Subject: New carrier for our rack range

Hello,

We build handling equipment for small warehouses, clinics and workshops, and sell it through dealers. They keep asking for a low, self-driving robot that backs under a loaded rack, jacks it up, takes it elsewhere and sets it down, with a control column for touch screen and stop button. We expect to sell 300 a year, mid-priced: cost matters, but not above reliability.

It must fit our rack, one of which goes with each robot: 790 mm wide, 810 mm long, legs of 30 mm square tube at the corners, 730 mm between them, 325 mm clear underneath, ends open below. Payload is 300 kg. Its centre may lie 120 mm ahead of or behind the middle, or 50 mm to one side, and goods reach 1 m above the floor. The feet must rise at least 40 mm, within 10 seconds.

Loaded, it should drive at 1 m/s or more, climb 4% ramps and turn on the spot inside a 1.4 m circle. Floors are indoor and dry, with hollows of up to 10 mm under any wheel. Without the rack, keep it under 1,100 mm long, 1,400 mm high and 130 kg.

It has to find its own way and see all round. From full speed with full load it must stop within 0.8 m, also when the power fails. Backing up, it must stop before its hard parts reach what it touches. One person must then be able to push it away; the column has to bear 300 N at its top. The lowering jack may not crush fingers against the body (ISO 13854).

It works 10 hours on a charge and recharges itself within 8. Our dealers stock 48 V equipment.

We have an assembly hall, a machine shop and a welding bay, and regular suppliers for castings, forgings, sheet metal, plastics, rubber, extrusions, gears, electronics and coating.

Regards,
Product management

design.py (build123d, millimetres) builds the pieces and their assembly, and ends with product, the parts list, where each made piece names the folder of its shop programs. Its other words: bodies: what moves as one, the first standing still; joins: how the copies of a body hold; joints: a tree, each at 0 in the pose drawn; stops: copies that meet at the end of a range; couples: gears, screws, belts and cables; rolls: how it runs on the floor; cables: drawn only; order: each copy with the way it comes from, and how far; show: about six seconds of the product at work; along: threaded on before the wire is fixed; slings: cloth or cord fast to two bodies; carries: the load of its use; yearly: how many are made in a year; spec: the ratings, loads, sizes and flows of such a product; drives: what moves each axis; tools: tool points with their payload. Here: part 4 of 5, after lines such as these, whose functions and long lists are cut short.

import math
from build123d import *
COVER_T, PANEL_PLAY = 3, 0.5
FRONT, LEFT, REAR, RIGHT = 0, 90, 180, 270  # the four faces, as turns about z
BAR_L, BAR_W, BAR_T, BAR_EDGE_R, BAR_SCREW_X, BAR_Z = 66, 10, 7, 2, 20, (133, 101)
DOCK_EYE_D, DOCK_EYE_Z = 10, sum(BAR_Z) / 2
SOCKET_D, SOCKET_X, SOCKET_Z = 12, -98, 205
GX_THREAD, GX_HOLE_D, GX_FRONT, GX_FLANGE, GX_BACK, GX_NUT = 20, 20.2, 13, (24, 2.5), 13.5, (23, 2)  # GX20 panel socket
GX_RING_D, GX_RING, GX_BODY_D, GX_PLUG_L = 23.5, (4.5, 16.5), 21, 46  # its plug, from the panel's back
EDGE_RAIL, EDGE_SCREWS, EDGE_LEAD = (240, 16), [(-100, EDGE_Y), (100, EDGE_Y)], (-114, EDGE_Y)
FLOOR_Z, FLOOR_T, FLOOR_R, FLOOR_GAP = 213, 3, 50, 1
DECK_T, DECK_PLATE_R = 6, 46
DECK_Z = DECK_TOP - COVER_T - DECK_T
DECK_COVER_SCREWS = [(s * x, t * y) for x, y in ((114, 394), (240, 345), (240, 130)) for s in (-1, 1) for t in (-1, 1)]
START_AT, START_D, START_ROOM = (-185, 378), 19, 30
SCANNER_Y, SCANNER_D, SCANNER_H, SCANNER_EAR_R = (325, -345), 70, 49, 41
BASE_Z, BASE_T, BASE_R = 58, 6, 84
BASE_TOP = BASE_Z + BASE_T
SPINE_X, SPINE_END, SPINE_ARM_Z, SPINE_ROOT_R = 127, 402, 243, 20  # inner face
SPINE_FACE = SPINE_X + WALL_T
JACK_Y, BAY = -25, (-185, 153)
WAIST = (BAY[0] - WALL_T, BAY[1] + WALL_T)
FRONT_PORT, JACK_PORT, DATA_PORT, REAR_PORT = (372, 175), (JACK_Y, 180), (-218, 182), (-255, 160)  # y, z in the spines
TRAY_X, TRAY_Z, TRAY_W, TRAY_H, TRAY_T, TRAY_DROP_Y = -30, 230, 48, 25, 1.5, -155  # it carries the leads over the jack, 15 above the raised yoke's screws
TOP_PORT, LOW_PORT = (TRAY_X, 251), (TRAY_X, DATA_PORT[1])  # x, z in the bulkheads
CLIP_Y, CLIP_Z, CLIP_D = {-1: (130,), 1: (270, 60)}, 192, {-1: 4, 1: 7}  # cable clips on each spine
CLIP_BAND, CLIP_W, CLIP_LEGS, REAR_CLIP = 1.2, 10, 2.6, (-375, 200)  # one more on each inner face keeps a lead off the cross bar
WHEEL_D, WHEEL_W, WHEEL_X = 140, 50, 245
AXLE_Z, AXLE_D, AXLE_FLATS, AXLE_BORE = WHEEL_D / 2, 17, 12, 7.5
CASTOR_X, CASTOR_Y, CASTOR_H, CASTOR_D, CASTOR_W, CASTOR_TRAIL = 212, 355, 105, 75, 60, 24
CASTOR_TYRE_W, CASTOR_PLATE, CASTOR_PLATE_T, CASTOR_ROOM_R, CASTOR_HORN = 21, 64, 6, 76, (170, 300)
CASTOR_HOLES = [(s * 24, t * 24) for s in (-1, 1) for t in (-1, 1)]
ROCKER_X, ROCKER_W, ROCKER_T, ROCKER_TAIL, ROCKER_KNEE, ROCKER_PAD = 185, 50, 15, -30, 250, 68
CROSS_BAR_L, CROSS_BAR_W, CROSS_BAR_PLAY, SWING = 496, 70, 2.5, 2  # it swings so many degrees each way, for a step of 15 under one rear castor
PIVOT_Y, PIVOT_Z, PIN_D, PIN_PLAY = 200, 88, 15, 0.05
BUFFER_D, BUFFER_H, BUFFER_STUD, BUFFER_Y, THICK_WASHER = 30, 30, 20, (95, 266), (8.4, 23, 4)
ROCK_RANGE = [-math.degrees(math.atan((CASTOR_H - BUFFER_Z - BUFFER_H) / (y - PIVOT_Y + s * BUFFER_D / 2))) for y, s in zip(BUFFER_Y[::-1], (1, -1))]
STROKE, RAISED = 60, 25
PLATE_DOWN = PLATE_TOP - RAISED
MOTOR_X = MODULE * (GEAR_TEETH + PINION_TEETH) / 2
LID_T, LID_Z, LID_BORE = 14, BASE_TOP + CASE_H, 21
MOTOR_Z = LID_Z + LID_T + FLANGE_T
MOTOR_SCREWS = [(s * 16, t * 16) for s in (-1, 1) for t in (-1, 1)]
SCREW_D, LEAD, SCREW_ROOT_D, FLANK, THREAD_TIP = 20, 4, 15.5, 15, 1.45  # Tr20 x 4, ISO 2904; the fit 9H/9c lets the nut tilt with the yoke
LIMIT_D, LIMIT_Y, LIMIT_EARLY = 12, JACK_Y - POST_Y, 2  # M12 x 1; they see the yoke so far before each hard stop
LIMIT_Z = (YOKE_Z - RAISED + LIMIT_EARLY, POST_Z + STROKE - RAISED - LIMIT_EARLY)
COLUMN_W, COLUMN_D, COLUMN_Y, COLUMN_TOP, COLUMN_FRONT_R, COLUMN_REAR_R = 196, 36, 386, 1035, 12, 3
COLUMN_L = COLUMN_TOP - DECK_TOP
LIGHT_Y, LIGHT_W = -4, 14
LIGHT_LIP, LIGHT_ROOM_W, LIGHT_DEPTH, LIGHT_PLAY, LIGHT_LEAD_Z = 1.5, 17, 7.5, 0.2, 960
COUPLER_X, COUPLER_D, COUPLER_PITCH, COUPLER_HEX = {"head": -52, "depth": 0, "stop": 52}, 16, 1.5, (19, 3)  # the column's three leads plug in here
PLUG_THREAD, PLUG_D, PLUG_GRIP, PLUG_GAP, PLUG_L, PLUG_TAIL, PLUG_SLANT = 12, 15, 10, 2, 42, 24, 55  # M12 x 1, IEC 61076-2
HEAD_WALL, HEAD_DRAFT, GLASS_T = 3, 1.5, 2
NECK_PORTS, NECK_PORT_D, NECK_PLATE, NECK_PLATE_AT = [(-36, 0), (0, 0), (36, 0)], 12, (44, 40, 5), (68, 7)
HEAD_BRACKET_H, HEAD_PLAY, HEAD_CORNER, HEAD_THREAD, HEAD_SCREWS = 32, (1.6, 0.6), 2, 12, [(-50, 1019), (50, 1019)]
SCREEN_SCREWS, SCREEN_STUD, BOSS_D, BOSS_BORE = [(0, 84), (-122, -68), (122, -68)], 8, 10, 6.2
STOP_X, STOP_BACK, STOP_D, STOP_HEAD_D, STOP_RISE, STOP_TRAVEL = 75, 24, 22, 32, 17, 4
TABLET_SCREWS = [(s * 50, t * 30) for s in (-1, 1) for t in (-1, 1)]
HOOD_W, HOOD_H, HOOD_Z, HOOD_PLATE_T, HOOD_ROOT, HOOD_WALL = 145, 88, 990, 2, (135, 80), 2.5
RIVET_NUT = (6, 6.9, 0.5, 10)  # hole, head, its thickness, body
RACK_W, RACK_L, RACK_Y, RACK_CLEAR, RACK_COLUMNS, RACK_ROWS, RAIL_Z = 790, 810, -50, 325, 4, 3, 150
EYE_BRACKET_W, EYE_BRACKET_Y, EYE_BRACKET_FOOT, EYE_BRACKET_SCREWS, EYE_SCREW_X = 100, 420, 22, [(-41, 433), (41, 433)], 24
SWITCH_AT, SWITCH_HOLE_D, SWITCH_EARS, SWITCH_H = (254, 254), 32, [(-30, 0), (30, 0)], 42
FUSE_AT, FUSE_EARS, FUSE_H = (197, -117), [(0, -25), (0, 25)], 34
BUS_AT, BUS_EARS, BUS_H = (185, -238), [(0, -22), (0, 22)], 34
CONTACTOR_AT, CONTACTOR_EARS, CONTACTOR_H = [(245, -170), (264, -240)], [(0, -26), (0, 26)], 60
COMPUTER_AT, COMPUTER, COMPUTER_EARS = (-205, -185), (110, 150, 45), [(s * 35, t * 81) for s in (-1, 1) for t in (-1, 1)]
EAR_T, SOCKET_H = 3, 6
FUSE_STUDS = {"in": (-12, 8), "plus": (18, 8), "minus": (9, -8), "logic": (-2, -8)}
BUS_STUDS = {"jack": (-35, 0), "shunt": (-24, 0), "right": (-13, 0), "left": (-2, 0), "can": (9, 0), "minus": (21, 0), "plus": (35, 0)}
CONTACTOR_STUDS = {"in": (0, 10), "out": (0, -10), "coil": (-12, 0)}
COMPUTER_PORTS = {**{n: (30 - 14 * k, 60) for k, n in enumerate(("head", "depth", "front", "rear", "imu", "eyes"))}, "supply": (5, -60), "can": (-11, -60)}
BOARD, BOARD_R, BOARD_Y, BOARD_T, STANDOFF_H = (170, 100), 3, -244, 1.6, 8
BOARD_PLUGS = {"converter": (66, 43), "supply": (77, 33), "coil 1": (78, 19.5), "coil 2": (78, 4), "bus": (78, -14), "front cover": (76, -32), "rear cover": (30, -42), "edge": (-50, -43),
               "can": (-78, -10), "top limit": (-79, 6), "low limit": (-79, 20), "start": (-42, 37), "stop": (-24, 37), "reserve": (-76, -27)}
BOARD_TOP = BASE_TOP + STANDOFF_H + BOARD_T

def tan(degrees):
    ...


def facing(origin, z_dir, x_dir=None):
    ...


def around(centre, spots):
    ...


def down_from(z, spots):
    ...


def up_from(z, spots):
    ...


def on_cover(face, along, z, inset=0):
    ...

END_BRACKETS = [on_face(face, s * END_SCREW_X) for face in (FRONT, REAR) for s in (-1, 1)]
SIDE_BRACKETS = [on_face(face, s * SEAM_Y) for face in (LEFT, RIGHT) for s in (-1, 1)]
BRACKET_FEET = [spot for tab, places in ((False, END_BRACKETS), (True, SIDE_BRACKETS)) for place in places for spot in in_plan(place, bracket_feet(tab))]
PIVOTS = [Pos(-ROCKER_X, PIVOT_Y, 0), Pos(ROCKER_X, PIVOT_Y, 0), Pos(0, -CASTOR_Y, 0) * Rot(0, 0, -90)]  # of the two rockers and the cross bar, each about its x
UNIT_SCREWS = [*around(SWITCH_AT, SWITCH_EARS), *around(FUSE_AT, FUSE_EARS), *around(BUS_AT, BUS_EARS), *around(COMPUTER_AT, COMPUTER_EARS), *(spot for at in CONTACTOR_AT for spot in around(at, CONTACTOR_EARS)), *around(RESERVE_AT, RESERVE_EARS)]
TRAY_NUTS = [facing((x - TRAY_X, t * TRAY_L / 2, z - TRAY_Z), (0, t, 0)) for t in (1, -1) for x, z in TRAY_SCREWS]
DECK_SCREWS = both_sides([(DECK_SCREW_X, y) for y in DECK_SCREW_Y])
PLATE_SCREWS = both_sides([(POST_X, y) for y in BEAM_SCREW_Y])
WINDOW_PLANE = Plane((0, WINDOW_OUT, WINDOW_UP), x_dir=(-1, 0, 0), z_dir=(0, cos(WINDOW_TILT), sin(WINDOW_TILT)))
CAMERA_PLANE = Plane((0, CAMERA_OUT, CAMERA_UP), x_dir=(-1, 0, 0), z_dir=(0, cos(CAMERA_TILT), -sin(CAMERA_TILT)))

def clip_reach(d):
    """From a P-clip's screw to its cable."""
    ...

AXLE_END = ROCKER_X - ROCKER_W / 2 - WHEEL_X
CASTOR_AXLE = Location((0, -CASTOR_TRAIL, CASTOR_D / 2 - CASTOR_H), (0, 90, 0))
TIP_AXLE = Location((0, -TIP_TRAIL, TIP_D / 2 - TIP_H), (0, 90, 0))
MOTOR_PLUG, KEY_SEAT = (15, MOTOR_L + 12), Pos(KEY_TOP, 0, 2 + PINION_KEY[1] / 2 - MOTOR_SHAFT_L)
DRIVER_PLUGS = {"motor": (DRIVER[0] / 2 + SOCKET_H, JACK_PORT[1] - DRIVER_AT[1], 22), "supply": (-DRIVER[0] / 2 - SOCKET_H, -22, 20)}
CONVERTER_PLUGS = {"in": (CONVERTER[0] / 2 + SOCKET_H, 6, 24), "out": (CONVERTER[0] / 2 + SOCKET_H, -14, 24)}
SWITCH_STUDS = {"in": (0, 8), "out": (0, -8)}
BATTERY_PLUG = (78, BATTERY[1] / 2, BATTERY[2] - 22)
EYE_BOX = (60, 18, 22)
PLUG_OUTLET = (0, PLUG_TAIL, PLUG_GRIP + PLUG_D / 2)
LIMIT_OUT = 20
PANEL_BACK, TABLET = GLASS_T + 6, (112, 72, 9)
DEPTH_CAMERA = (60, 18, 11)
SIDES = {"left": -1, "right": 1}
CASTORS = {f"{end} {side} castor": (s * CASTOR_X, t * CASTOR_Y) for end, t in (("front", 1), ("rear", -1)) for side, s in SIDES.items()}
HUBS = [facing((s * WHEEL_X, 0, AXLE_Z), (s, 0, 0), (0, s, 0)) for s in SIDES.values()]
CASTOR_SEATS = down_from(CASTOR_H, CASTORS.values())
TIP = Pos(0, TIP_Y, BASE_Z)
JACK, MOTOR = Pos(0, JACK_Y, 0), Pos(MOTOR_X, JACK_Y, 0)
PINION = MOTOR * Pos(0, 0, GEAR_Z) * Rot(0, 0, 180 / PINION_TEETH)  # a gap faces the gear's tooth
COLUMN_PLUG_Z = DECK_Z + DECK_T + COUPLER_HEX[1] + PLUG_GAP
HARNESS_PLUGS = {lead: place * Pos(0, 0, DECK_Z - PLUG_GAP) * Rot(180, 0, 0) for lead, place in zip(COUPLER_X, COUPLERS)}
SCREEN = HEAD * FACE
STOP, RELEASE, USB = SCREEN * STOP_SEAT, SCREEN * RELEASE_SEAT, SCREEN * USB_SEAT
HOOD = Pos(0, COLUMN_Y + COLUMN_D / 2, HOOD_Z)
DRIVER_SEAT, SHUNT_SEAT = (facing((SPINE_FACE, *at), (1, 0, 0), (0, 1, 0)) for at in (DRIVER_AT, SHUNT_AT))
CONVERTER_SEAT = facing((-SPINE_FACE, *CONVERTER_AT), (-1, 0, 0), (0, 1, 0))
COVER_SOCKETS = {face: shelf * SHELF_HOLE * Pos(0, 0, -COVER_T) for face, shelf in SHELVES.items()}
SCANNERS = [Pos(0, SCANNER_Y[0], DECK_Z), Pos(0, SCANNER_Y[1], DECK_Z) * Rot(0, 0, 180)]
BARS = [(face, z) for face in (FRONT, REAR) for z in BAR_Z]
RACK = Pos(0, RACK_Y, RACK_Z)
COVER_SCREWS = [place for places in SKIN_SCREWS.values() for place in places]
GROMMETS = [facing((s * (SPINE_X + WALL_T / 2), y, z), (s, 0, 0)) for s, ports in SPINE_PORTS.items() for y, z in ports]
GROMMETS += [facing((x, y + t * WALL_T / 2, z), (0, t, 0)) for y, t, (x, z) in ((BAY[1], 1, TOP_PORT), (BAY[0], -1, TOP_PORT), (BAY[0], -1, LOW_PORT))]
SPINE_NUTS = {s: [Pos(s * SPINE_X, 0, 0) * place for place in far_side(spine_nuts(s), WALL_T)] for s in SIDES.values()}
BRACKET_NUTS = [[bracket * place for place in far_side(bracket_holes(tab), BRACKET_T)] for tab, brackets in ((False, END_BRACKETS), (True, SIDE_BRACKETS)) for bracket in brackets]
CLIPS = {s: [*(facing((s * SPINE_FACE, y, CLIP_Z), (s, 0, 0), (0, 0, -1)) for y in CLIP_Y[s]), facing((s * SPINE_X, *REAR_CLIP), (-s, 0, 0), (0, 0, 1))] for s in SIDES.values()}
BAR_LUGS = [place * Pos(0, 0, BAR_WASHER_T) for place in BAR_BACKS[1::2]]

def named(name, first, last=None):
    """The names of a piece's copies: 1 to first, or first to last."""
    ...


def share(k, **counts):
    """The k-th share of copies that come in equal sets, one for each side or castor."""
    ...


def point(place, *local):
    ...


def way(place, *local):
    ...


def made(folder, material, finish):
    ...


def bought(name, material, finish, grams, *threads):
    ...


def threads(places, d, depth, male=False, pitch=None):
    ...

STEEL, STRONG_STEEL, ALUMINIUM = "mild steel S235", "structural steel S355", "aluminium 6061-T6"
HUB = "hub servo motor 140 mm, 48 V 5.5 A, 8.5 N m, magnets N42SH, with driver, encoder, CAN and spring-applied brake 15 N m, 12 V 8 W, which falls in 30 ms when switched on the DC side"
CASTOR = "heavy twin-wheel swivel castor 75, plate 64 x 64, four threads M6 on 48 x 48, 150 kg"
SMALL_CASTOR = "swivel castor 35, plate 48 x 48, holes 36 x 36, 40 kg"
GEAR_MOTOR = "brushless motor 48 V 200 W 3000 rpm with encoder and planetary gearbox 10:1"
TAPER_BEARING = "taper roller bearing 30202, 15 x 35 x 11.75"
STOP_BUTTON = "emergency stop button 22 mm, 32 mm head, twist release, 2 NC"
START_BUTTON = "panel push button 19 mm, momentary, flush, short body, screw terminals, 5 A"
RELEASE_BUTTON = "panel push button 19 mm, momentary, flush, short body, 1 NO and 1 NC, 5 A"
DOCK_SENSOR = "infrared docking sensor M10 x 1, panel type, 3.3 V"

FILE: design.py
CHARGING_SOCKET = "DC charging socket M12 x 1, panel type, 60 V 10 A, with a contact that the plug breaks"
COVER_SOCKET = "screw-locked round panel socket M20 x 1 with its nut, GX20 pattern, 6 pins, 250 V, 7 A"
COUPLER = "M12 panel feed-through, shielded, thread M16 x 1.5 with a flat in line with its key, and lock nut; codes A, B and X, so that no plug fits another's place"
MAIN_SWITCH = "rotary main switch, two poles, 60 V 63 A"
TOUCH_SCREEN = "touch screen 10.1 inch with cover glass, 12 V 4 W"

PIECES = {
    "Base plate": made("base_plate", STRONG_STEEL, "black paint"),
    "Left spine": made("left_spine", STRONG_STEEL, "black paint"),
    "Right spine": made("right_spine", STRONG_STEEL, "black paint"),
    "Bulkhead": made("bulkhead", STRONG_STEEL, "black paint"),
    "Outrigger": made("outrigger", STRONG_STEEL, "black paint"),
    "Cross rib": made("cross_rib", STRONG_STEEL, "black paint"),
    "Deck rail": made("deck_rail", STRONG_STEEL, "black paint"),
    "Column foot": made("column_foot", STRONG_STEEL, "black paint"),
    "Foot flange": made("foot_flange", STRONG_STEEL, "black paint"),
    "Cable tray": made("cable_tray", "aluminium 5052-H32", "black paint"),
    "Cross bar": made("cross_bar", STRONG_STEEL, "zinc steel"),
    "Rocker beam": made("rocker_beam", STRONG_STEEL, "zinc steel"),
    "Wheel carrier": made("wheel_carrier", ALUMINIUM, "aluminium"),
    "Pivot block": made("pivot_block", ALUMINIUM, "aluminium"),
    "Axle cap": made("axle_cap", ALUMINIUM, "aluminium"),
    "Pivot fork": made("pivot_fork", ALUMINIUM, "aluminium"),
    "Pivot pin": made("pivot_pin", "hardened shaft steel", "ground steel"),
    "Mudguard": made("mudguard", "aluminium 5052-H32", "aluminium"),
    "Gear case": made("gear_case", ALUMINIUM, "aluminium"),
    "Gear lid": made("gear_lid", ALUMINIUM, "aluminium"),
    "Motor flange": made("motor_flange", ALUMINIUM, "aluminium"),
    "Jack screw": made("jack_screw", "alloy steel 42CrMo4", "bright steel"),
    "Screw gear": made("screw_gear", "alloy steel 42CrMo4", "bright steel"),
    "Pinion": made("pinion", "alloy steel 42CrMo4", "bright steel"),
    "Jack nut": made("jack_nut", "phosphor bronze", "bronze"),
    "Yoke": made("yoke", STRONG_STEEL, "zinc steel"),
    "Guide post": made("guide_post", "hardened shaft steel", "ground steel"),
    "Guide sleeve": made("guide_sleeve", ALUMINIUM, "aluminium"),
    "Lift beam": made("lift_beam", ALUMINIUM, "black paint"),
    "Lift plate": made("lift_plate", ALUMINIUM, "#2e2c30 paint"),
    "Plate pad": made("plate_pad", "rubber NBR", "black rubber"),
    "Battery pad": made("battery_pad", "foam", "black foam"),
    "Battery strap": made("battery_strap", STEEL, "zinc steel"),
    "Power board": made("power_board", "FR4", "green plastic"),
    "Camera bracket": made("camera_bracket", STEEL, "zinc steel"),
    "End bracket": made("end_bracket", STEEL, "zinc steel"),
    "Side bracket": made("side_bracket", STEEL, "zinc steel"),
    "Front slot floor": made("front_slot_floor", "ABS", "black plastic"),
    "Rear slot floor": made("rear_slot_floor", "ABS", "black plastic"),
    "Front cover": made("front_cover", "ABS", "white plastic"),
    "Rear cover": made("rear_cover", "ABS", "white plastic"),
    "Side cover": made("side_cover", "ABS", "white plastic"),
    "Socket shelf": made("socket_shelf", "ABS", "white plastic"),
    "Charging bar": made("charging_bar", "copper", "nickel"),
    "Deck plate": made("deck_plate", ALUMINIUM, "black paint"),
    "Deck cover": made("deck_cover", "ABS", "white plastic"),
    "Column": made("column", "aluminium 6063-T6", "white paint"),
    "Diffuser": made("diffuser", "PC", "#7fd6e0 plastic"),
    "Head bracket": made("head_bracket", ALUMINIUM, "aluminium"),
    "Neck plate": made("neck_plate", STRONG_STEEL, "zinc steel"),
    "Head shell": made("head_shell", "PC-ABS", "white plastic"),
    "Camera hood": made("camera_hood", "PC-ABS", "white plastic"),
    "Camera bezel": made("camera_bezel", "PA12", "black paint"),
    **{f"Rack {name}": made(f"rack_{name}", STEEL, "#26252a paint") for name in ("side", "end", "stringer", "rung", "leg")},
    **{name: bought(HUB, material, finish, grams) for name, material, finish, grams in (
        ("Hub motor axle", "steel", "bright steel", 210), ("Hub motor brake", "steel", "zinc steel", 720), ("Hub motor brake disc", "steel", "grey steel", 90),
        ("Hub motor stator", "electrical steel M400-50A", "grey steel", 1010), ("Hub motor windings", "copper", "copper", 480),
        ("Hub motor driver", "FR4", "green plastic", 40), ("Hub bearing inner ring", "steel", "bright steel", 22), ("Hub bearing outer ring", "steel", "bright steel", 43),
        ("Hub motor drum", "steel", "black paint", 1170), ("Hub motor magnets", "steel", "nickel", 240), ("Hub motor cover", "aluminium", "black paint", 220), ("Hub motor tyre", "polyurethane", "black rubber", 240))},
    "Castor plate": bought(CASTOR, "steel", "zinc steel", 290, threads(down_from(0, CASTOR_HOLES), 6, CASTOR_PLATE_T)),
    "Castor body": bought(CASTOR, "steel", "black paint", 260),
    "Castor wheel": bought(CASTOR, "polyurethane", "black rubber", 95),
    "Small castor plate": bought(SMALL_CASTOR, "steel", "zinc steel", 95),
    "Small castor fork": bought(SMALL_CASTOR, "steel", "black paint", 45),
    "Small castor wheel": bought(SMALL_CASTOR, "polyurethane", "black rubber", 22),
    "Jack motor": bought(GEAR_MOTOR, "steel", "black paint", 1900, threads(up_from(0, MOTOR_SCREWS), 5, 12)),
    "Jack motor shaft": bought(GEAR_MOTOR, "steel", "bright steel", 55),
    "Pinion key": bought("parallel key DIN 6885 A, 4 x 4 x 20", "steel C45", "bright steel", 2.4),
    "Gear key": bought("parallel key DIN 6885 A, 5 x 5 x 20", "steel C45", "bright steel", 3.7),
    "Screw bearing inner ring": bought(TAPER_BEARING, "bearing steel 100Cr6", "ground steel", 34),
    "Screw bearing outer ring": bought(TAPER_BEARING, "bearing steel 100Cr6", "ground steel", 21),
    "Bearing shim": bought("shim ring 25 x 35 x 0.5, DIN 988", "steel", "bright steel", 1.8),
    "Circlip spacer": bought("shim ring 15 x 21 x 1, steel, DIN 988", "steel", "bright steel", 1.3),
    "Jack circlip": bought("shaft circlip DIN 471 15 x 1.5, heavy type, groove 14.3 x 1.6", "spring steel", "blackened steel", 1.3),
    "Guide bush": bought("flanged composite bush 25 x 28 x 16.5, flange 35, steel back with PTFE lining", "steel", "tin", 19),
    "Bellows": bought("rectangular bellows for a lift table, 440 x 660, closed 20, open 95, with hook-and-loop tape", "fabric", "black fabric", 450),
    "Pivot bush": bought("flanged sintered bush 15 x 21 x 15, flange 27 x 3", "sintered bronze", "bronze", 21),
    "Buffer": bought("rubber buffer mount 30 x 30 M8, stud 20 mm and tapped hole", "rubber", "black rubber", 52, threads([Pos()], 8, BUFFER_STUD, True)),  # its two bonded plates are drawn in one with it
    "Grommet": bought("rubber grommet for a 30 mm hole, 30 x 24, 3 mm panel", "rubber", "black rubber", 3),
    "Tray grommet": bought("rubber grommet for a 30 mm hole, 30 x 24, 1.5 mm panel", "rubber", "black rubber", 2.5),
    "Spine grommet": bought("rubber cable sleeve for an 8 mm hole, 8 x 5, 13 mm wall", "rubber", "black rubber", 0.9),
    "Column grommet": bought("rubber grommet for a 20 mm hole, 20 x 14, 2.5 mm panel", "rubber", "black rubber", 1.7),
    "Deck coupler": bought(COUPLER, "brass", "nickel", 28, threads([Pos(0, 0, COUPLER_HEX[1])], COUPLER_D, 2 * COUPLER_HEX[1], True, COUPLER_PITCH),
                           threads([Pos(0, 0, COUPLER_HEX[1] + PLUG_GAP + PLUG_GRIP), *up_from(-DECK_T - PLUG_GAP - PLUG_GRIP, [(0, 0)])], PLUG_THREAD, PLUG_GRIP, True, 1)),
    "Deck coupler nut": bought(COUPLER, "brass", "nickel", 3, threads([Pos(0, 0, COUPLER_HEX[1])], COUPLER_D, COUPLER_HEX[1], False, COUPLER_PITCH)),
    "Column plug": bought("M12 cable plug, straight, shielded, metal shell, wired on its lead", "brass", "nickel", 30, threads(up_from(0, [(0, 0)]), PLUG_THREAD, PLUG_GRIP, False, 1)),
    "Harness plug": bought("M12 cable plug, angled, shielded, metal shell, wired on its lead", "brass", "nickel", 32, threads(up_from(0, [(0, 0)]), PLUG_THREAD, PLUG_GRIP, False, 1)),
    "Cover socket": bought(COVER_SOCKET, "zinc", "nickel", 19, threads([Pos(0, 0, GX_FRONT)], GX_THREAD, GX_FRONT, True, 1)),
    "Cover socket nut": bought(COVER_SOCKET, "brass", "nickel", 2.4, threads([Pos(0, 0, COVER_T + GX_NUT[1])], GX_THREAD, GX_NUT[1], False, 1)),
    "Cover plug": bought("screw-locked round plug M20 x 1, GX20 pattern, 6 contacts, 250 V, 7 A, wired on its lead", "zinc", "nickel", 41, threads([Pos(0, 0, GX_FRONT)], GX_THREAD, GX_FRONT - GX_RING[0], False, 1)),
    "Cable clip": bought("nylon P-clip 7 mm, 10 wide, M4, black", "PA6", "black plastic", 0.7),
    "Small cable clip": bought("nylon P-clip 4 mm, 10 wide, M4, black", "PA6", "black plastic", 0.5),
    "Hood nut": bought("blind rivet nut M4, reduced head, sheet 0.5-3, steel", "steel", "zinc steel", 1.1, threads([Pos(0, 0, 4.5 - RIVET_NUT[3])], 4, 4.5)),
    "Rack foot": bought("tube end plug for tube 30 x 30 x 1-2.5", "LDPE", "black plastic", 5),
    **{name: bought("thick washer M8, 8.4 x 23 x 4, DIN 6340", "steel", "zinc steel", 11) for name in ("Post washer", "Buffer washer")},
    "Bar sleeve": bought("round spacer M3 x 3, bore 3.2, outside 6, brass", "brass", "tin", 0.5),  # carries the current and the screw's pull past the plastic
    "Bar washer": bought("large washer M3, 3.2 x 9 x 0.8, ISO 7093", "steel", "zinc steel", 0.3),
    "Ring terminal": bought("ring terminal M3 for 1.5 mm2", "copper", "tin", 0.7),
    "Standoff": bought("hexagon standoff M3 x 8, male-female, brass", "brass", "brass", 1.6, threads([Pos()], 3, BASE_T, True), threads([Pos(0, 0, STANDOFF_H)], 3, 6)),
    "Battery": bought("lithium battery pack 48 V 30 Ah, 13S6P of 21700 cells, with protection board, 50 A fuse and thermistor", "steel", "#2a4d8f paint", 8000),
    "Reserve battery": bought("NiMH battery pack 12 V 0.8 Ah, 10 cells AAA, in a housing with a 3 A fuse", "PA6", "black plastic", 160),
    "Main switch": bought(MAIN_SWITCH, "PA6", "black plastic", 140),
    "Main switch knob": bought(MAIN_SWITCH, "PA6", "red plastic", 6),
    "Fuse block": bought("fuse block 58 V, with fuses of 30 A and 10 A, a minus stud and covered terminals", "PA6", "black plastic", 90),
    "Motor bus block": bought("distribution block 60 V 63 A with covered terminals, for plus, minus, the brakes and CAN, and one tap with a holder for a mini blade fuse", "PA6", "grey plastic", 110),
    "Precharge fuse": bought("mini blade fuse 58 V 2 A", "PA6", "light grey plastic", 0.6),
    "Contactor": bought("sealed DC contactor 48 V 50 A, coil 12 V 2 W, release time 10 ms, with mirror contact and terminal caps", "PA6", "grey plastic", 190),
    "Chassis computer": bought("fanless navigation computer 12 V 15 W with CAN, Wi-Fi and 4G", "aluminium", "dark grey paint", 900),
    "Jack driver": bought("brushless servo driver 48 V, 6 A rated, 15 A peak, CAN", "aluminium", "dark grey paint", 300),
    "Shunt regulator": bought("shunt regulator 56.5 V, 100 W, 1 kW peak, with its resistor", "aluminium", "dark grey paint", 190),
    "Converter": bought("DC-DC converter 36-60 V to 12 V 8 A, potted, with remote input and short-circuit protection", "aluminium", "dark grey paint", 260),
    "Laser scanner": bought("laser scanner 360 degrees, 25 m, 12 V 2.5 W", "PC", "black plastic", 190),
    "Inertial unit": bought("inertial sensor, six axes, 5 V 0.3 W", "aluminium", "dark grey paint", 35),
    "Colour camera": bought("twin colour camera, USB 5 V 1.5 W", "ABS", "black plastic", 40, threads([facing((s * EYE_SCREW_X, 0, 0), (0, -1, 0)) for s in (-1, 1)], 3, 8)),
    "Depth camera": bought("depth camera 60 mm, USB 5 V 2 W", "aluminium", "black paint", 25),
    "Dock sensor": bought(DOCK_SENSOR, "PC", "#8a8680 plastic", 3, threads([Pos()], DOCK_EYE_D, 12, True, 1)),
    "Dock sensor nut": bought(DOCK_SENSOR, "PA6", "black plastic", 0.3, threads([Pos(0, 0, -COVER_T)], DOCK_EYE_D, 3, False, 1)),
    "Charging socket": bought(CHARGING_SOCKET, "PA6", "black plastic", 4, threads([Pos()], SOCKET_D, 12, True, 1)),
    "Charging socket nut": bought(CHARGING_SOCKET, "brass", "nickel", 2, threads([Pos(0, 0, -COVER_T)], SOCKET_D, 3, False, 1)),
    "Contact edge": bought("safety contact edge 360 mm on its rail, profile 90 high, 5 to switch and 55 of overtravel, NC contact chain 1 A", "rubber", "black rubber", 520, threads(down_from(0, [(x, 0) for x, _ in EDGE_SCREWS]), 5, 10)),
    "Limit switch": bought("inductive sensor M12, 4 mm, 12 V, NPN, with lock nut", "brass", "nickel", 28, threads([Pos()], LIMIT_D, 18, True, 1)),
    "Start button": bought(START_BUTTON, "stainless steel 304", "stainless steel", 20, threads([Pos()], START_D, 12, True, 1)),
    "Start button nut": bought(START_BUTTON, "brass", "nickel", 4, threads([Pos(0, 0, -COVER_T)], START_D, 3, False, 1)),
    "Release button": bought(RELEASE_BUTTON, "stainless steel 304", "stainless steel", 20, threads([Pos()], START_D, 12, True, 1)),
    "Release button nut": bought(RELEASE_BUTTON, "brass", "nickel", 4, threads([Pos(0, 0, -HEAD_WALL)], START_D, 3, False, 1)),
    "Stop button body": bought(STOP_BUTTON, "PA6", "red plastic", 8, threads([Pos()], STOP_D, 12, True, 1)),
    "Stop button head": bought(STOP_BUTTON, "PA6", "red plastic", 8),
    "Stop button nut": bought(STOP_BUTTON, "PA6", "grey plastic", 2, threads([Pos(0, 0, -HEAD_WALL)], STOP_D, 3, False, 1)),
    "Stop button contacts": bought(STOP_BUTTON, "PA6", "grey plastic", 16),
    "Touch screen": bought(TOUCH_SCREEN, "aluminium", "black", 520, threads(up_from(-GLASS_T - SCREEN_STUD, SCREEN_SCREWS) + up_from(-PANEL_BACK - 3, TABLET_SCREWS), 3, SCREEN_STUD - 1)),
    "Display": bought(TOUCH_SCREEN, "PC", "#3c4148 plastic", 35),
    "Head computer": bought("single-board computer 12 V 4 W with heat spreader", "aluminium", "dark grey paint", 110),
    "USB socket": bought("USB-C panel socket, snap-in", "PA6", "grey plastic", 3),
    "Light strip": bought("LED strip 12 V 2 W, RGB, 10 mm, self-adhesive", "PET", "white plastic", 14),
    **{name: {"bought": size} for size, names in {
        "DIN6799 12": ("Pivot clip",), "TAPPING 2.2x6.5": ("Depth camera screw",),
        "CLINCH M4": ("Spine nut", "Bracket nut", "Tray nut"), "ISO7040 M8": ("Buffer nut",),
        "ISO2338 6x20": ("Carrier dowel", "Foot dowel"), "ISO2338 6x16": ("Case dowel", "Base dowel"), "ISO4026 M5x6": ("Set screw",),
        "ISO4762 M8x30": ("Carrier screw",), "ISO4762 M8x25": ("Foot screw",), "ISO4762 M8x20": ("Fork screw", "Post screw"), "ISO4762 M6x65": ("Case screw", "Clamp screw"),
        "ISO4762 M6x25": ("Castor screw",), "ISO4762 M6x16": ("Flange screw",),
        "ISO4762 M5x40": ("Neck screw",), "ISO4762 M5x30": ("Nut screw",), "ISO4762 M5x16": ("Motor screw",), "ISO4762 M4x12": ("Hood screw",), "ISO4762 M3x8": ("Screen screw",),
        "ISO7380 M5x16": ("Sleeve screw",), "ISO7380 M5x12": ("Deck screw", "Edge screw", "Head screw"), "ISO7380 M5x10": ("Small castor screw",), "ISO7380 M5x8": ("Strap screw",),
        "ISO7380 M4x10": ("Bracket screw",), "ISO7380 M4x8": ("Unit screw", "Driver screw", "Mudguard screw", "Clip screw", "Tray screw", "Camera bracket screw", "Sensor screw", "Cover screw", "Floor screw"),
        "ISO7380 M3x8": ("Colour camera screw", "Bar screw"), "ISO7380 M3x6": ("Board screw", "Head computer screw")}.items() for name in names},
    "Column screw": {"bought": "ISO7380 M6x12", "finish": "white paint"},
    "Plate screw": {"bought": "ISO10642 M5x16", "finish": "blackened steel"},
    "Deck cover screw": {"bought": "ISO10642 M4x8", "finish": "blackened steel"},
}

X, Y, Z = [1, 0, 0], [0, 1, 0], [0, 0, 1]
AFT, PORT, BELOW = [0, -1, 0], [-1, 0, 0], [0, 0, -1]
HUB_FIXED = dict(Hub_motor_axle=1, Hub_motor_stator=1, Hub_motor_windings=1, Hub_motor_driver=1, Hub_motor_brake=1, Hub_bearing_inner_ring=2)
HUB_TURNING = dict(Hub_motor_drum=1, Hub_motor_magnets=1, Hub_motor_brake_disc=1, Hub_motor_cover=1, Hub_motor_tyre=1, Hub_bearing_outer_ring=2)
TAPER_RINGS = dict(Screw_bearing_inner_ring=1, Screw_bearing_outer_ring=1)
RACK_COPIES = [*named("Rack side", 2), *named("Rack end", 2), *named("Rack stringer", 5), *named("Rack rung", 8), *named("Rack leg", 4), *named("Rack foot", 4)]

BODIES = {
    "frame": [],
    "lift": ["Jack nut-1", "Yoke-1", "Lift plate-1", *named("Nut screw", 4), *named("Guide post", 4), *named("Post washer", 4), *named("Post screw", 8), *named("Lift beam", 2), *named("Plate screw", len(PLATE_SCREWS)), *named("Plate pad", 2)],
    "screw": ["Jack screw-1", "Screw gear-1", "Gear key-1", *named("Screw bearing inner ring", 2), "Circlip spacer-1", "Jack circlip-1"],
    "pinion": ["Jack motor shaft-1", "Pinion-1", "Pinion key-1", "Set screw-1"],
    "cross bar": ["Cross bar-1", "Pivot block-3", *named("Pivot bush", 5, 6), *named("Carrier dowel", 9, 10), *named("Carrier screw", 7, 8), *named("Castor plate", 3, 4), *named("Castor screw", 9, 16)],
    "rack": RACK_COPIES,
    "stop head": ["Stop button head-1"],
    "switch knob": ["Main switch knob-1"],
    "small castor": ["Small castor fork-1"],
    "small castor wheel": ["Small castor wheel-1"],
}
JOINTS = [
    {"name": "jack", "type": "slide", "on": "frame", "moves": "lift", "at": point(JACK, 0, 0, DECK_Z), "axis": Z, "range": [-RAISED, STROKE - RAISED]},
    {"name": "jack screw", "type": "hinge", "on": "frame", "moves": "screw", "at": point(JACK, 0, 0, LID_Z), "axis": Z},
    {"name": "jack motor", "type": "hinge", "on": "frame", "moves": "pinion", "at": point(MOTOR, 0, 0, LID_Z), "axis": Z},
    {"name": "cross bar", "type": "hinge", "on": "frame", "moves": "cross bar", "at": point(PIVOTS[2], 0, 0, PIVOT_Z), "axis": Y, "range": [-SWING, SWING], "holds_by": "load"},  # the floor holds it, under its two castors
    {"name": "rack", "type": "slide", "on": "lift", "moves": "rack", "at": point(RACK), "axis": Z, "range": [0, RACK_CLEAR - PLATE_DOWN], "loose": True},
    {"name": "stop", "type": "slide", "on": "frame", "moves": "stop head", "at": point(STOP), "axis": way(STOP, 0, 0, -1), "range": [0, STOP_TRAVEL], "holds_by": ["Stop button head-1", "Stop button body-1"]},
    {"name": "main switch", "type": "hinge", "on": "frame", "moves": "switch knob", "at": [*SWITCH_AT, BASE_TOP], "axis": Z, "range": [-90, 0], "holds_by": ["Main switch knob-1", "Main switch-1"]},
    {"name": "small castor", "type": "hinge", "on": "frame", "moves": "small castor", "at": point(TIP), "axis": Z},
    {"name": "small castor wheel", "type": "hinge", "on": "small castor", "moves": "small castor wheel", "at": point(TIP * TIP_AXLE), "axis": X},
]
STOPS = [{"joint": "jack", "at": -RAISED, "between": ["Lift beam-1", "Guide bush-1"]}, {"joint": "jack", "at": STROKE - RAISED, "between": ["Yoke-1", "Guide bush-5"]},
         {"joint": "stop", "at": STOP_TRAVEL, "between": ["Stop button head-1", "Stop button body-1"]},
         {"joint": "cross bar", "at": SWING, "between": ["Cross bar-1", "Left spine-1"]}, {"joint": "cross bar", "at": -SWING, "between": ["Cross bar-1", "Right spine-1"]}]
ROLLING = []
for k, (side, s) in enumerate(SIDES.items()):
    BODIES[f"{side} rocker"] = share(k, Rocker_beam=1, Wheel_carrier=1, Pivot_block=1, Carrier_dowel=4, Carrier_screw=3, Axle_cap=1, Clamp_screw=4, Pivot_bush=2, Castor_plate=1, Castor_screw=4, **HUB_FIXED)
    BODIES[f"{side} wheel"] = share(k, **HUB_TURNING)
    JOINTS += [{"name": f"{side} rocker", "type": "hinge", "on": "frame", "moves": f"{side} rocker", "at": [s * ROCKER_X, PIVOT_Y, PIVOT_Z], "axis": X, "range": ROCK_RANGE, "holds_by": "load"},  # the floor holds it, under its two wheels
               {"name": f"{side} wheel", "type": "hinge", "on": f"{side} rocker", "moves": f"{side} wheel", "at": point(HUBS[k]), "axis": PORT}]
    STOPS += [{"joint": f"{side} rocker", "at": at, "between": [f"Rocker beam-{k + 1}", buffer]} for at, buffer in zip(ROCK_RANGE, share(k, Buffer=2)[::-1])]
    ROLLING += [[f"{side} wheel", f"Hub motor tyre-{k + 1}"]]
for k, (name, seat) in enumerate(zip(CASTORS, CASTOR_SEATS)):
    BODIES[name] = share(k, Castor_body=1)
    JOINTS += [{"name": name, "type": "hinge", "on": f"{name.split()[1]} rocker" if name.startswith("front") else "cross bar", "moves": name, "at": point(seat), "axis": Z}]
    for twin, copy, s in zip("ab", share(k, Castor_wheel=2), (-1, 1)):
        BODIES[f"{name} wheel {twin}"] = [copy]
        JOINTS += [{"name": f"{name} wheel {twin}", "type": "hinge", "on": name, "moves": f"{name} wheel {twin}", "at": point(seat * CASTOR_AXLE, 0, 0, s * (CASTOR_W - CASTOR_TYRE_W) / 2), "axis": PORT}]
        ROLLING += [[f"{name} wheel {twin}", copy]]

SPINES, STRINGERS, LEGS = ["Left spine-1", "Right spine-1"], named("Rack stringer", 5), named("Rack leg", 4)
LENGTHWISE = ["Rack side-1", *STRINGERS[:3], "Rack side-2"]
CROSSWISE = ["Cross rib-1", *named("Bulkhead", 2)]
WELDS = [*((wall, "Base plate-1") for wall in SPINES + CROSSWISE + named("Outrigger", 2)), *((wall, other) for wall in SPINES for other in CROSSWISE),
         *((f"{name}-{k + 1}", wall) for name in ("Deck rail", "Outrigger") for k, wall in enumerate(SPINES)), *zip(named("Column foot", 2), named("Foot flange", 2)),
         *((tube, end) for tube in LENGTHWISE for end in named("Rack end", 2)),
         *((rung, LENGTHWISE[k % RACK_COLUMNS + j]) for k, rung in enumerate(named("Rack rung", 8)) for j in (0, 1)),
         *((leg, tube) for k, leg in enumerate(LEGS) for tube in (f"Rack side-{k // 2 + 1}", f"Rack end-{k % 2 + 1}", STRINGERS[3 + k // 2]))]  # MAG fillet and butt welds, in a jig
BRACKETS = named("End bracket", 4) + named("Side bracket", 4)
BRACKET_OF_NUT = [bracket for bracket, places in zip(BRACKETS, BRACKET_NUTS) for _ in places]
SPINE_OF_NUT = [wall for wall, places in zip(SPINES, SPINE_NUTS.values()) for _ in places]
PRESSED = [("Precharge fuse-1", "Motor bus block-1"), *((f"Pivot bush-{k + 1}", f"Pivot block-{k // 2 + 1}") for k in range(6)), *((dowel, "Pivot block-3") for dowel in named("Carrier dowel", 9, 10)),
           *((f"Carrier dowel-{k + 1}", f"{'Wheel carrier' if k % 4 < 2 else 'Pivot block'}-{k // 4 + 1}") for k in range(8)),
           *((f"Guide bush-{k + 1}", f"Guide sleeve-{k % 4 + 1}") for k in range(8)), *zip(named("Rack foot", 4), LEGS),
           *((dowel, "Gear case-1") for dowel in named("Case dowel", 2) + named("Base dowel", 7, 8)), *((f"Base dowel-{k + 1}", f"Pivot fork-{k // 2 + 1}") for k in range(6)),
           *((f"Foot dowel-{k + 1}", f"Foot flange-{k // 2 + 1}") for k in range(4)), *((nut, "Cable tray-1") for nut in named("Tray nut", 4)),
           *((ring, "Jack screw-1") for ring in ("Screw gear-1", *named("Screw bearing inner ring", 2))),
           *zip(named("Bracket nut", len(BRACKET_OF_NUT)), BRACKET_OF_NUT), *zip(named("Spine nut", len(SPINE_OF_NUT)), SPINE_OF_NUT)]
CRIMPED = [(nut, "Column-1") for nut in named("Hood nut", 2)]  # the setting tool folds a rivet nut's neck behind the wall
SNAPPED = [("USB socket-1", "Head shell-1"), ("Jack circlip-1", "Jack screw-1")]
GLUED = [("Light strip-1", "Column-1"), ("Light strip-2", "Column-1"), ("Camera bezel-1", "Camera hood-1"), ("Battery pad-1", "Battery strap-1"), ("Battery pad-2", "Bulkhead-1"),
         *((pad, "Lift plate-1") for pad in named("Plate pad", 2)), ("Bellows-1", "Deck cover-1"), ("Bellows-1", "Lift plate-1"),
         ("Socket shelf-1", "Front cover-1"), ("Socket shelf-2", "Rear cover-1")]  # self-adhesive backs; epoxy under the bezel; solvent cement under the shelves


def put(copies, come_from=None, travel=100, **how):
    return {"put": [copies] if isinstance(copies, str) else copies} | ({"from": come_from, "travel": travel} if come_from else {}) | how


def group(name, *steps):
    return {"group": name, "steps": list(steps)}


def bracket_steps(bracket, place, nut_places):
    nuts = [f"Bracket nut-{k + 1}" for k, owner in enumerate(BRACKET_OF_NUT) if owner == bracket]
    return [group(bracket, put(bracket), *[put(nut, way(at), 6) for nut, at in zip(nuts, nut_places)]), put(f"@{bracket}", way(place, 0, 1, 0), 80)]


def drive_unit(k, side, s):
    bushes, clips, dowels = share(k, Pivot_bush=2), share(k, Pivot_clip=2), share(k, Carrier_dowel=4)
    return [group(f"{side} carrier", put(share(k, Wheel_carrier=1)), put(dowels[:2], Z, 30)),
            group(f"{side} block", put(share(k, Pivot_block=1)), put(bushes[0], PORT, 30), put(bushes[1], X, 30), put(dowels[2:], Z, 30)),
            group(f"{side} fork", put(share(k, Pivot_fork=1)), put(share(k, Base_dowel=2), BELOW, 30)),
            group(f"{side} drive", put(share(k, Rocker_beam=1)), put(f"@{side} carrier", BELOW, 40), put(f"@{side} block", BELOW, 40), put(share(k, Carrier_screw=3), Z, 50),
                  put(share(k, **HUB_FIXED, **HUB_TURNING), BELOW, 160), put(share(k, Axle_cap=1), BELOW, 80), put(share(k, Clamp_screw=4), BELOW, 90),
                  put(share(k, Castor_plate=1, Castor_body=1, Castor_wheel=2), BELOW, 120), put(share(k, Castor_screw=4), Z, 40),
                  put(f"@{side} fork", BELOW, 120), put(share(k, Pivot_pin=1), [s, 0, 0], 150), put(clips, Z, 70)),
            put(f"@{side} drive", path=[[0, 0, 80], [s * 300, 0, 0]]), put(share(k, Fork_screw=4), BELOW, 80)]


def column_foot_steps(k, side, s):
    return [group(f"{side} foot", put(share(k, Foot_flange=1)), put(share(k, Column_foot=1), [-s, 0, 0], 20), put(share(k, Foot_dowel=2), [s, 0, 0], 30)),
            put(f"@{side} foot", path=[[-s * 20, 0, 0], [0, 0, 220]]), put(share(k, Foot_screw=2), [s, 0, 0], 170)]


def end_cover_steps(k, face, cover, inward, *extra):
    """The plug goes on while the cover still stands clear of the frame, on its lead's loop."""
    out, down = way(on_cover(face, 0, DOCK_EYE_Z)), way(COVER_SOCKETS[face])
    back, up = [-v for v in out], [-v for v in down]
    return [group(cover, put(f"{cover}-1"), put(share(k, Charging_bar=2), out, 30), *[put(share(k, **{name: n}), back, 40) for name, n in (("Bar_sleeve", 4), ("Bar_washer", 4), ("Ring_terminal", 2))], put(share(k, Bar_screw=4), back, 40),
                  put(share(k, Dock_sensor=1), out, 40), put(share(k, Dock_sensor_nut=1), back, 40), *extra,
                  put(share(k, Socket_shelf=1), back, 60), put(share(k, Cover_socket=1), path=[[16 * v for v in up], [60 * v for v in back]]), put(share(k, Cover_socket_nut=1), down, 20), put(share(k, Cover_plug=1), down, 20)),
            put(f"@{cover}", inward, 400)]


OUT_OF_SCREEN, INTO_SCREEN = way(SCREEN), way(SCREEN, 0, 0, -1)
ORDER = [
    put("Base plate-1"), put(SPINES, Z, 220), put(CROSSWISE, Z, 220), put(named("Outrigger", 2), Z, 220), put(named("Deck rail", 2), Z, 40),
    *[put(f"Spine nut-{k + 1}", way(place), 30) for k, place in enumerate(SPINE_NUTS[-1] + SPINE_NUTS[1])],
    put(named("Buffer washer", 4), Z, 220), put(named("Buffer", 4), Z, 220), put(named("Buffer nut", 4), BELOW, 40),
    *[step for k, (side, s) in enumerate(SIDES.items()) for step in drive_unit(k, side, s)],
    group("rear block", put("Pivot block-3"), put("Pivot bush-5", Y, 30), put("Pivot bush-6", AFT, 30)),
    group("rear pivot", put("Pivot fork-3"), put(named("Base dowel", 5, 6), BELOW, 30), put("@rear block", Z, 50), put("Pivot pin-3", AFT, 150), put(named("Pivot clip", 5, 6), Z, 70)),
    put("@rear pivot", Z, 220), put(named("Fork screw", 9, 12), BELOW, 80), put("Cross bar-1", X, 560), put(named("Carrier dowel", 9, 10), Z, 180), put(named("Carrier screw", 7, 8), Z, 190),
    *[put(share(k, Castor_plate=1, Castor_body=1, Castor_wheel=2), BELOW, 120) for k in (2, 3)], put(named("Castor screw", 9, 16), Z, 170),
    put(["Small castor plate-1", "Small castor fork-1", "Small castor wheel-1"], BELOW, 70), put(named("Small castor screw", 4), BELOW, 70),
    group("gear case", put("Gear case-1"), put(named("Case dowel", 2), Z, 30), put(named("Base dowel", 7, 8), BELOW, 30)), put("@gear case", Z, 220),
    group("screw", put("Jack screw-1"), put(share(1, **TAPER_RINGS), BELOW, 60), put("Gear key-1", X, 30), put("Screw gear-1", BELOW, 50), put(share(0, **TAPER_RINGS), BELOW, 30),
          put("Circlip spacer-1", BELOW, 20), put("Jack circlip-1", BELOW, 20)),
    put("@screw", Z, 220), put("Bearing shim-1", Z, 220), put("Gear lid-1", Z, 220), put(named("Case screw", 4), Z, 220), put("Jack nut-1", Z, 72, lead=LEAD, at=point(JACK)),
    group("yoke", put("Yoke-1"), put(named("Guide post", 4), Z, 30), put(named("Post washer", 4), BELOW, 20), put(named("Post screw", 4), BELOW, 40)),
    put("@yoke", Z, 150), put(named("Nut screw", 4), Z, 200), put(named("Limit switch", 2), PORT, 170),
    group("tray", put("Cable tray-1"), *[put(f"Tray nut-{k + 1}", way(place, 0, 0, -1), 10) for k, place in enumerate(TRAY_NUTS)], put("Tray grommet-1", Z, 30)),
    put("@tray", Z, 80), put(named("Tray screw", 2), Y, 30), put(named("Tray screw", 3, 4), AFT, 30),
    *[put(f"Grommet-{k + 1}", way(place), 30) for k, place in enumerate(GROMMETS)], put("Spine grommet-1", X, 30),
    put("Battery pad-2", Y, 300), put("Battery-1", Y, 300), group("strap", put("Battery strap-1"), put("Battery pad-1", BELOW, 30)), put("@strap", Y, 300), put(named("Strap screw", 2), Z, 220),
    *[put(copy, way(clip), 60) for clip, *copies in zip(CLIPS[-1] + CLIPS[1], named("Small cable clip", 2) + named("Cable clip", 3), named("Clip screw", 5)) for copy in copies],
    put(["Jack driver-1", "Shunt regulator-1"], X, 180), put(named("Driver screw", 4), X, 180), put("Converter-1", PORT, 180), put(named("Driver screw", 5, 6), PORT, 180),
    put(["Main switch-1", "Main switch knob-1"], Z, 230), put(["Fuse block-1", *named("Contactor", 2), "Reserve battery-1"], Z, 220),
    group("bus block", put("Motor bus block-1"), put("Precharge fuse-1", Z, 20)), put("@bus block", path=[[0, 0, 70], [170, 0, 0]]), put("Chassis computer-1", path=[[0, 0, 2], [-170, 0, 0]]), put(named("Unit screw", len(UNIT_SCREWS)), Z, 220),
    put(named("Mudguard", 2), Z, 220), put(named("Mudguard screw", 4), Z, 220), put(named("Standoff", 6), Z, 220), put("Power board-1", Z, 220), put(named("Board screw", 6), Z, 220),
    group("colour camera", put("Camera bracket-1"), put("Colour camera-1", Y, 40), put(named("Colour camera screw", 2), AFT, 30)),
    put("@colour camera", Z, 220), put(named("Camera bracket screw", 2), Z, 220),
    *[step for bracket in zip(BRACKETS, END_BRACKETS + SIDE_BRACKETS, BRACKET_NUTS) for step in bracket_steps(*bracket)],
    put(named("Bracket screw", len(BRACKET_FEET)), BELOW, 80), put("Contact edge-1", BELOW, 70), put(named("Edge screw", 2), Z, 220),
    *[step for k, (side, s) in enumerate(SIDES.items()) for step in column_foot_steps(k, side, s)],
    put("Front slot floor-1", Y, 460), put("Rear slot floor-1", AFT, 460), put(named("Floor screw", 4), Z, 80),
    *[step for k in range(4) for step in [group(f"guide {k + 1}", put(f"Guide sleeve-{k + 1}"), put(f"Guide bush-{k + 1}", Z, 30), put(f"Guide bush-{k + 5}", BELOW, 30))]],
    group("deck", put("Deck plate-1"), *[put(f"@guide {k + 1}", BELOW, 30) for k in range(4)], put(named("Sleeve screw", 16), Z, 30), put(named("Deck coupler", 3), BELOW, 30), put(named("Deck coupler nut", 3), Z, 30),
          put([*named("Laser scanner", 2), "Inertial unit-1"], BELOW, 90), put(named("Sensor screw", 8), BELOW, 90)),
    put("@deck", Z, 270), put(named("Deck screw", len(DECK_SCREWS)), Z, 210), put(named("Harness plug", 3), path=[[0, 0, -PLUG_GRIP - 2], [0, 100, 0]]),
    *end_cover_steps(0, FRONT, "Front cover", Y), *end_cover_steps(1, REAR, "Rear cover", AFT, *[put(copy, way(on_cover(REAR, SOCKET_X, SOCKET_Z), 0, 0, s), 40) for copy, s in (("Charging socket-1", 1), ("Charging socket nut-1", -1))]),
    put("Side cover-1", PORT, 80), put("Side cover-2", X, 80), *[put(f"Cover screw-{k + 1}", way(place), 40) for k, place in enumerate(COVER_SCREWS)],
    group("deck cover", put("Deck cover-1"), put("Start button-1", Z, 40), put("Start button nut-1", BELOW, 50)), put("@deck cover", Z, 230), put(named("Deck cover screw", len(DECK_COVER_SCREWS)), Z, 80),
    group("jack motor", put("Motor flange-1"), put(["Jack motor-1", "Jack motor shaft-1"], Z, 60), put(named("Motor screw", 4), BELOW, 50), put("Pinion key-1", way(PINION, 1, 0, 0), 30),
          put("Pinion-1", BELOW, 40), put("Set screw-1", way(PINION, 1, 0, 0), 40)), put("@jack motor", Z, 220), put(named("Flange screw", 2), Z, 190),
    group("screen", put(["Touch screen-1", "Display-1"]), put("Head computer-1", INTO_SCREEN, 30), put(named("Head computer screw", 4), INTO_SCREEN, 30)),
    group("head", put("Head shell-1"), put("Head bracket-1", BELOW, 40), put(named("Neck plate", 2), path=[[0, 0, 10], way(SCREEN, 0, 0, 100)]),
          put(named("Neck screw", 4), BELOW, 60), put("USB socket-1", PORT, 30), put(["Stop button body-1", "Stop button head-1"], way(STOP), 40),
          *[put(copy, path=[way(STOP, 0, 0, -14), way(SCREEN, 0, 0, 60)]) for copy in ("Stop button nut-1", "Stop button contacts-1")],
          put("Release button-1", way(RELEASE), 40), put("Release button nut-1", path=[way(RELEASE, 0, 0, -20), way(SCREEN, 0, 0, 60)]),
          put("@screen", OUT_OF_SCREEN, 60), put(named("Screen screw", 3), INTO_SCREEN, 90)),
    group("depth camera", put("Camera bezel-1"), put("Depth camera-1", way(CAMERA_PLANE.location, 0, 0, -1), 30), put(named("Depth camera screw", 2), way(CAMERA_PLANE.location, 0, 0, -1), 30)),
    group("hood", put("Camera hood-1"), put("@depth camera", way(WINDOW_PLANE.location), 60)),
    group("column", put("Column-1"), put(["Column grommet-1", *named("Hood nut", 2)], Y, 30), put("Light strip-1", PORT, 20), put("Light strip-2", X, 20), put(named("Diffuser", 2), Z, COLUMN_L + 10), put("@head", Z, 60), put(named("Head screw", 2), Y, 80),
          put("@hood", Y, 90), put(named("Hood screw", 2), Y, 90)),
    put(named("Column plug", 3), Z, 30), put("@column", Z, 200), put(named("Column screw", 4), AFT, 60),
    put(named("Lift beam", 2), Z, 40), put(named("Post screw", 5, 8), Z, 40), put("Bellows-1", Z, 70),
    group("plate", put("Lift plate-1"), put(named("Plate pad", 2), Z, 10)), put("@plate", Z, 40), put(named("Plate screw", len(PLATE_SCREWS)), Z, 40),
    group("rack", put("Rack end-1"), put("Rack side-1", Z, 40), put("Rack side-2", Z, 40), put("Rack end-2", Z, 40), put(STRINGERS[:3], Z, 40), put(named("Rack rung", 8), Z, 40),
          put(LEGS, BELOW, 40), put(STRINGERS[3], PORT, 40), put(STRINGERS[4], X, 40), put(named("Rack foot", 4), BELOW, 30)),
    put("@rack", path=[[0, 0, 10], [0, -850, 0]]),
]


# Supply rails
#   48 V, 30 A: battery, main switch (both poles), fuse block, contactors 1 and 2 in series, motor bus block; 6 mm2
#     the power board fills the drivers' capacitors through 33 ohms before it closes the contactors; the shunt regulator takes the braking energy that a full or cut-off battery can't
#     the precharge core leaves the bus block through that block's 2 A fuse
#   48 V, 10 A: fuse block to the power board; the charging bars and the socket feed the battery back this way, 6 A, through diodes and an 8 A fuse: 30 Ah in 5.5 h with the computers on
#   12 V, 8 A: the converter on the left spine, fed through a 3 A fuse and switched by the board's controller, for the chassis computer and all that hangs on it (2.7 A, and 1.3 for the USB socket)
#   12 V, 5 A: the power board's own converter, loaded with 1.9 A: a 1 A fuse for the stop circuit and the limit switches, a 3 A fuse for the brakes
#   12 V, 0.8 Ah: the reserve battery, which the power board keeps charged; it feeds the stop circuit and the brakes only while the release button is held
#   3.3 V, 0.1 A: the power board's regulator, for its controller, its CAN driver and the dock sensors
#   the battery's 1440 Wh, of which 90% are used, run it for 10.4 h: 62 W for the 12 V loads and 116 for the wheels with 300 kg at 1.2 m/s, 38 empty, driving four fifths of the time, half of it loaded
# Loads
#   hub motors (5.5 A, 16.5 A peak), with their encoders: the driver in each hub, on a lead of 2 x 2.5 mm2, the brake's pair and CAN from the motor bus block
#     a 5% ramp with 300 kg asks 9.9 N m of each, which is short-time duty; the robot waits on its brakes
#   brakes (0.67 A each): the power board's brake output, by way of the bus block, which the controller reads back. Their springs apply them when the stop circuit opens or the supply fails;
#     their current always runs through both stop channels' switches. 28 V suppressors across brakes and contactor coils let them fall within 40 ms
#     2 x 15 N m then stop 420 kg from 1.2 m/s in 0.65 m, and hold with 430 N against 205 on a 5% ramp; down such a ramp the robot drives at 1 m/s at most and reverses at 0.2, and its edge needs 44 mm
#   release button: while it is held, and the stop button is out, it frees the brakes for pushing, and its break contact drops both contactors. If the battery is flat, the reserve battery or the charger's lead feeds them
#   jack motor (6 A, to which its driver is set) and its encoder: the jack driver, on a like lead; the screw locks itself
#   stop button: each of its two contacts lies in one contactor's coil circuit, so that either cuts all three drives and lets the brakes fall, whatever else is on
#   contact edge: its contact chain lies ahead of both, and does the same without the controller. To drive forward off it, the controller bridges it through a timer
#     that lets go after 2.5 s by itself; the release button bridges it too. A dock for the rear bars has a nose that stands over the edge; one on the floor takes the front bars
#   contactors: their mirror contacts tell the power board that both have opened; if one has welded, the other isn't closed again
#   charging inlets: the controller reads each one's voltage ahead of its diode, and so knows that it has docked. The socket's break contact lies in the contactor coils' return, so the robot can't drive off its lead
#   start button (it switches the computers on and off), limit switches, dock sensors: inputs of the power board, which also carries the beeper. No two of the board's plugs are alike
#   scanners, inertial unit, both cameras, head computer: ports of the chassis computer; screen, light strips, USB socket: ports of the head computer
#   there is no fan: the chassis computer, the converter, the jack driver and the shunt regulator give their heat to the frame, and the head its 8 W to its shell

def cable(d, finish, *corners):
    """A cable from end to end, bent round each corner with 3.3 diameters' radius. A corner is a point of the frame, or a body's name and a point."""
    bodies = [c[0] if isinstance(c[0], str) else "frame" for c in corners]
    spots = [Vector(*(c[1] if isinstance(c[0], str) else c)) for c in corners]
    ways = [(b - a).normalized() for a, b in zip(spots, spots[1:])]
    through = [(bodies[0], spots[0], ways[0])]
    for body, spot, into, out in zip(bodies[1:], spots[1:], ways, ways[1:]):
        reach = 3.3 * d * tan(into.get_angle(out) / 2)
        through += [(body, spot - into * reach, into), (body, spot + out * reach, out)]
    through += [(bodies[-1], spots[-1], ways[-1])]
    return {"d": d, "finish": f"{finish} rubber", "through": [[body, [round(v, 2) for v in spot], [round(v, 4) for v in along]] for body, spot, along in through]}


def rising(centre, socket, top, z):
    """From a socket that faces up to the height z."""
    (x, y), = around(centre, [socket])
    return [(x, y, top), (x, y, z)]


def at_switch(stud, z):
    return rising(SWITCH_AT, SWITCH_STUDS[stud], BASE_TOP + SWITCH_H, z)


def at_fuses(stud, z):
    return rising(FUSE_AT, FUSE_STUDS[stud], BASE_TOP + FUSE_H, z)


def at_bus(stud, z):
    return rising(BUS_AT, BUS_STUDS[stud], BASE_TOP + BUS_H, z)


def at_contactor(k, stud, z):
    return rising(CONTACTOR_AT[k], CONTACTOR_STUDS[stud], BASE_TOP + CONTACTOR_H, z)


def at_computer(port, z):
    return rising(COMPUTER_AT, COMPUTER_PORTS[port], BASE_TOP + COMPUTER[2] + SOCKET_H, z)


def at_board(plug, z):
    return rising((0, BOARD_Y), BOARD_PLUGS[plug], BOARD_TOP, z)


def at_head_computer(u, depth=24):
    return [point(SCREEN, u, -20, -PANEL_BACK - 3 - TABLET[2] - w) for w in (0, depth)]


def across(port, lane, *xs):
    """Through a grommet in a spine, in a lane of its own."""
    return [(x, port[0] + lane[0], port[1] + lane[1]) for x in xs]


def lengthwise(port, lane, *ys):
    """Through a grommet in a bulkhead."""
    return [(port[0] + lane[0], y, port[1] + lane[1]) for y in ys]


def through_the_neck(k, lane, above):
    (x, y), = around((lane[0], COLUMN_Y + lane[1]), [NECK_PORTS[k]])
    return [(x, y, COLUMN_TOP + z) for z in (above, -HEAD_BRACKET_H - 14)]


def down_the_column(lead, layer, start):
    """In a layer of its own to its plug, with a loop that lets the column be lifted off its feet before it is unplugged."""
    x, top = COUPLER_X[lead], COLUMN_PLUG_Z + PLUG_L
    loop = zip((start, start, (start + x) / 2, (start + x) / 2, x, x), (HOOD_Z - 80, SLACK_Z[0], SLACK_Z[0], SLACK_Z[1], SLACK_Z[1], top + 90))
    return [*((u, COLUMN_Y + layer, z) for u, z in loop), (x, COLUMN_Y, top + 30), (x, COLUMN_Y, top)]


def under_the_deck(lead, x):
    """From its angled plug aft, past the scanner."""
    outlet, further = (point(HARNESS_PLUGS[lead], 0, PLUG_TAIL + v, PLUG_OUTLET[2]) for v in (0, 30))
    return [outlet, *[further] * (COUPLER_X[lead] != x), (x, WAIST[1] + 70, outlet[2])]


def in_the_tray(lead, start_y):
    """From a top grommet along the tray, down through its floor behind the yoke, and aft through the low grommet."""
    lane = TRAY_LANES[lead]
    return [*lengthwise(TOP_PORT, lane, start_y, TRAY_DROP_Y - lane[1]), *lengthwise(LOW_PORT, lane, TRAY_DROP_Y - lane[1])]


def to_computer(port, start_y):
    """Through the tray, and out by the left spine."""
    dx, dz = TRAY_LANES[port]
    plug = at_computer(port, DATA_PORT[1] + dz)
    return [*in_the_tray(port, start_y), *across(DATA_PORT, (-dx, dz), TRAY_X + dx, plug[0][0]), *plug[::-1]]


def to_board(plug, start_y):
    (x, y, z), = lengthwise(LOW_PORT, TRAY_LANES[plug], BOARD_Y + BOARD_PLUGS[plug][1])
    return [*in_the_tray(plug, start_y), (x, y, z), (x, y, z - 35), *at_board(plug, z - 75)[::-1]]


def in_from(side, lane, x, plug):
    """From x outside a spine through its rear grommet, and down to the board."""
    return [*across(REAR_PORT, lane, x, side * (SPINE_X - 18)), *at_board(plug, REAR_PORT[1] + lane[1])[::-1]]


def in_clips(side):
    """Aft through a spine's outer cable clips."""
    d, y = CLIP_D[side], CLIP_Y[side]
    return [(side * (SPINE_FACE + CLIP_BAND + d / 2), end, CLIP_Z + clip_reach(d)) for end in (y[0] + 15, y[-1] - 15)]


def over_the_cross_bar(side, start_y, plug):
    """Forward through the clip on a spine's inner face, and down to the board."""
    x, z = side * (SPINE_X - CLIP_BAND - CLIP_D[side] / 2), REAR_CLIP[1] - clip_reach(CLIP_D[side])
    return [(x, start_y, z), (x, REAR_CLIP[0] + 25, z), *at_board(plug, z - 30)[::-1]]


def from_the_cover(face):
    """Down out of a cover's plug."""
    return [point(COVER_SOCKETS[face], 0, 0, GX_PLUG_L + w) for w in (0, 29)]


def to_the_shelf(face, pin, *corners):
    """A short wire that stays in its cover: by corners, given for the front one, to a pin of the socket."""
    return [*(point(Rot(0, 0, face), *corner) for corner in corners), *(point(COVER_SOCKETS[face], *pin, -GX_BACK - w) for w in (15 + pin[0], 0))]


def bar_wire(face, z, x, pin):
    lug = BAR_LUGS[BARS.index((face, z))]
    return [point(lug, 14, 0, 2.2), point(lug, x - BAR_SCREW_X, 0, 2.2), *to_the_shelf(face, pin, (x, WIRE_Y, WIRE_Z + pin[0]))]


def behind(place, length, further):
    return [point(place, 0, 0, -length), point(place, 0, 0, -length - further)]


def hub_lead(side):
    """Out of the hollow axle, and up beside the spine; its bend gives with the rocker."""
    s = SIDES[side]
    return [(f"{side} rocker", (s * x, 0, AXLE_Z)) for x in (WHEEL_X + AXLE_END, SPINE_X + 9)] + [(s * (SPINE_X + 9), 0, LEAD_Z)]


def light_lead(s):
    neck = through_the_neck(1 + s, (0, 2.7), 25)
    return [*at_head_computer(-neck[0][0]), *neck, *((s * x, COLUMN_Y + LIGHT_Y, LIGHT_LEAD_Z) for x in (66, COLUMN_W / 2 - LIGHT_DEPTH))]


def limit_lead(k, x, lane, plug):
    return [(-SPINE_FACE - LIMIT_OUT, LIMIT_Y, LIMIT_Z[k]), (x, LIMIT_Y, LIMIT_Z[k]), (x, REAR_PORT[0] + 30, LIMIT_Z[k]), *in_from(-1, lane, x, plug)]


RED, BLACK, GREY, BLUE = "red", "black", "grey", "blue"
PLUG_Z, LOOP_Z, LEAD_Z, RUN_Z = BASE_TOP + BATTERY_PLUG[2], BASE_TOP + CONTACTOR_H + 21, 150, FLOOR_Z - 12
SLACK_Z, WIRE_Y, WIRE_Z, FLOOR_RUN_Z = (520, 660), 432, 174, BASE_TOP + 7
TRAY_LANES = {"start": (-5, -7), "stop": (3, -6), "head": (-7.5, 0), "depth": (-5, 7), "front": (-0.5, 1.5), "rear": (1, 8.5), "imu": (7, 2)}
CONVERTER_IN, CONVERTER_OUT = (point(CONVERTER_SEAT, *plug) for plug in CONVERTER_PLUGS.values())
JACK_PLUG = [(MOTOR_X + x, JACK_Y, MOTOR_Z + MOTOR_PLUG[1]) for x in (MOTOR_PLUG[0], 37)]
DRIVER_MOTOR, DRIVER_SUPPLY = (point(DRIVER_SEAT, *plug) for plug in DRIVER_PLUGS.values())
CAMERA_PLUG = [point(HOOD * CAMERA_PLANE.location, 0, -DEPTH_CAMERA[1] / 2 - v, -DEPTH_CAMERA[2] / 2) for v in (0, 16)]
FRONT_SCANNER, REAR_SCANNER = ([point(scanner, -SCANNER_D / 2, -13 - further, -18) for further in (0, 50)] for scanner in SCANNERS)
EYE_Y, PANEL_W = EYE_BRACKET_Y + EYE_BOX[1] / 2, -PANEL_BACK - 8.5
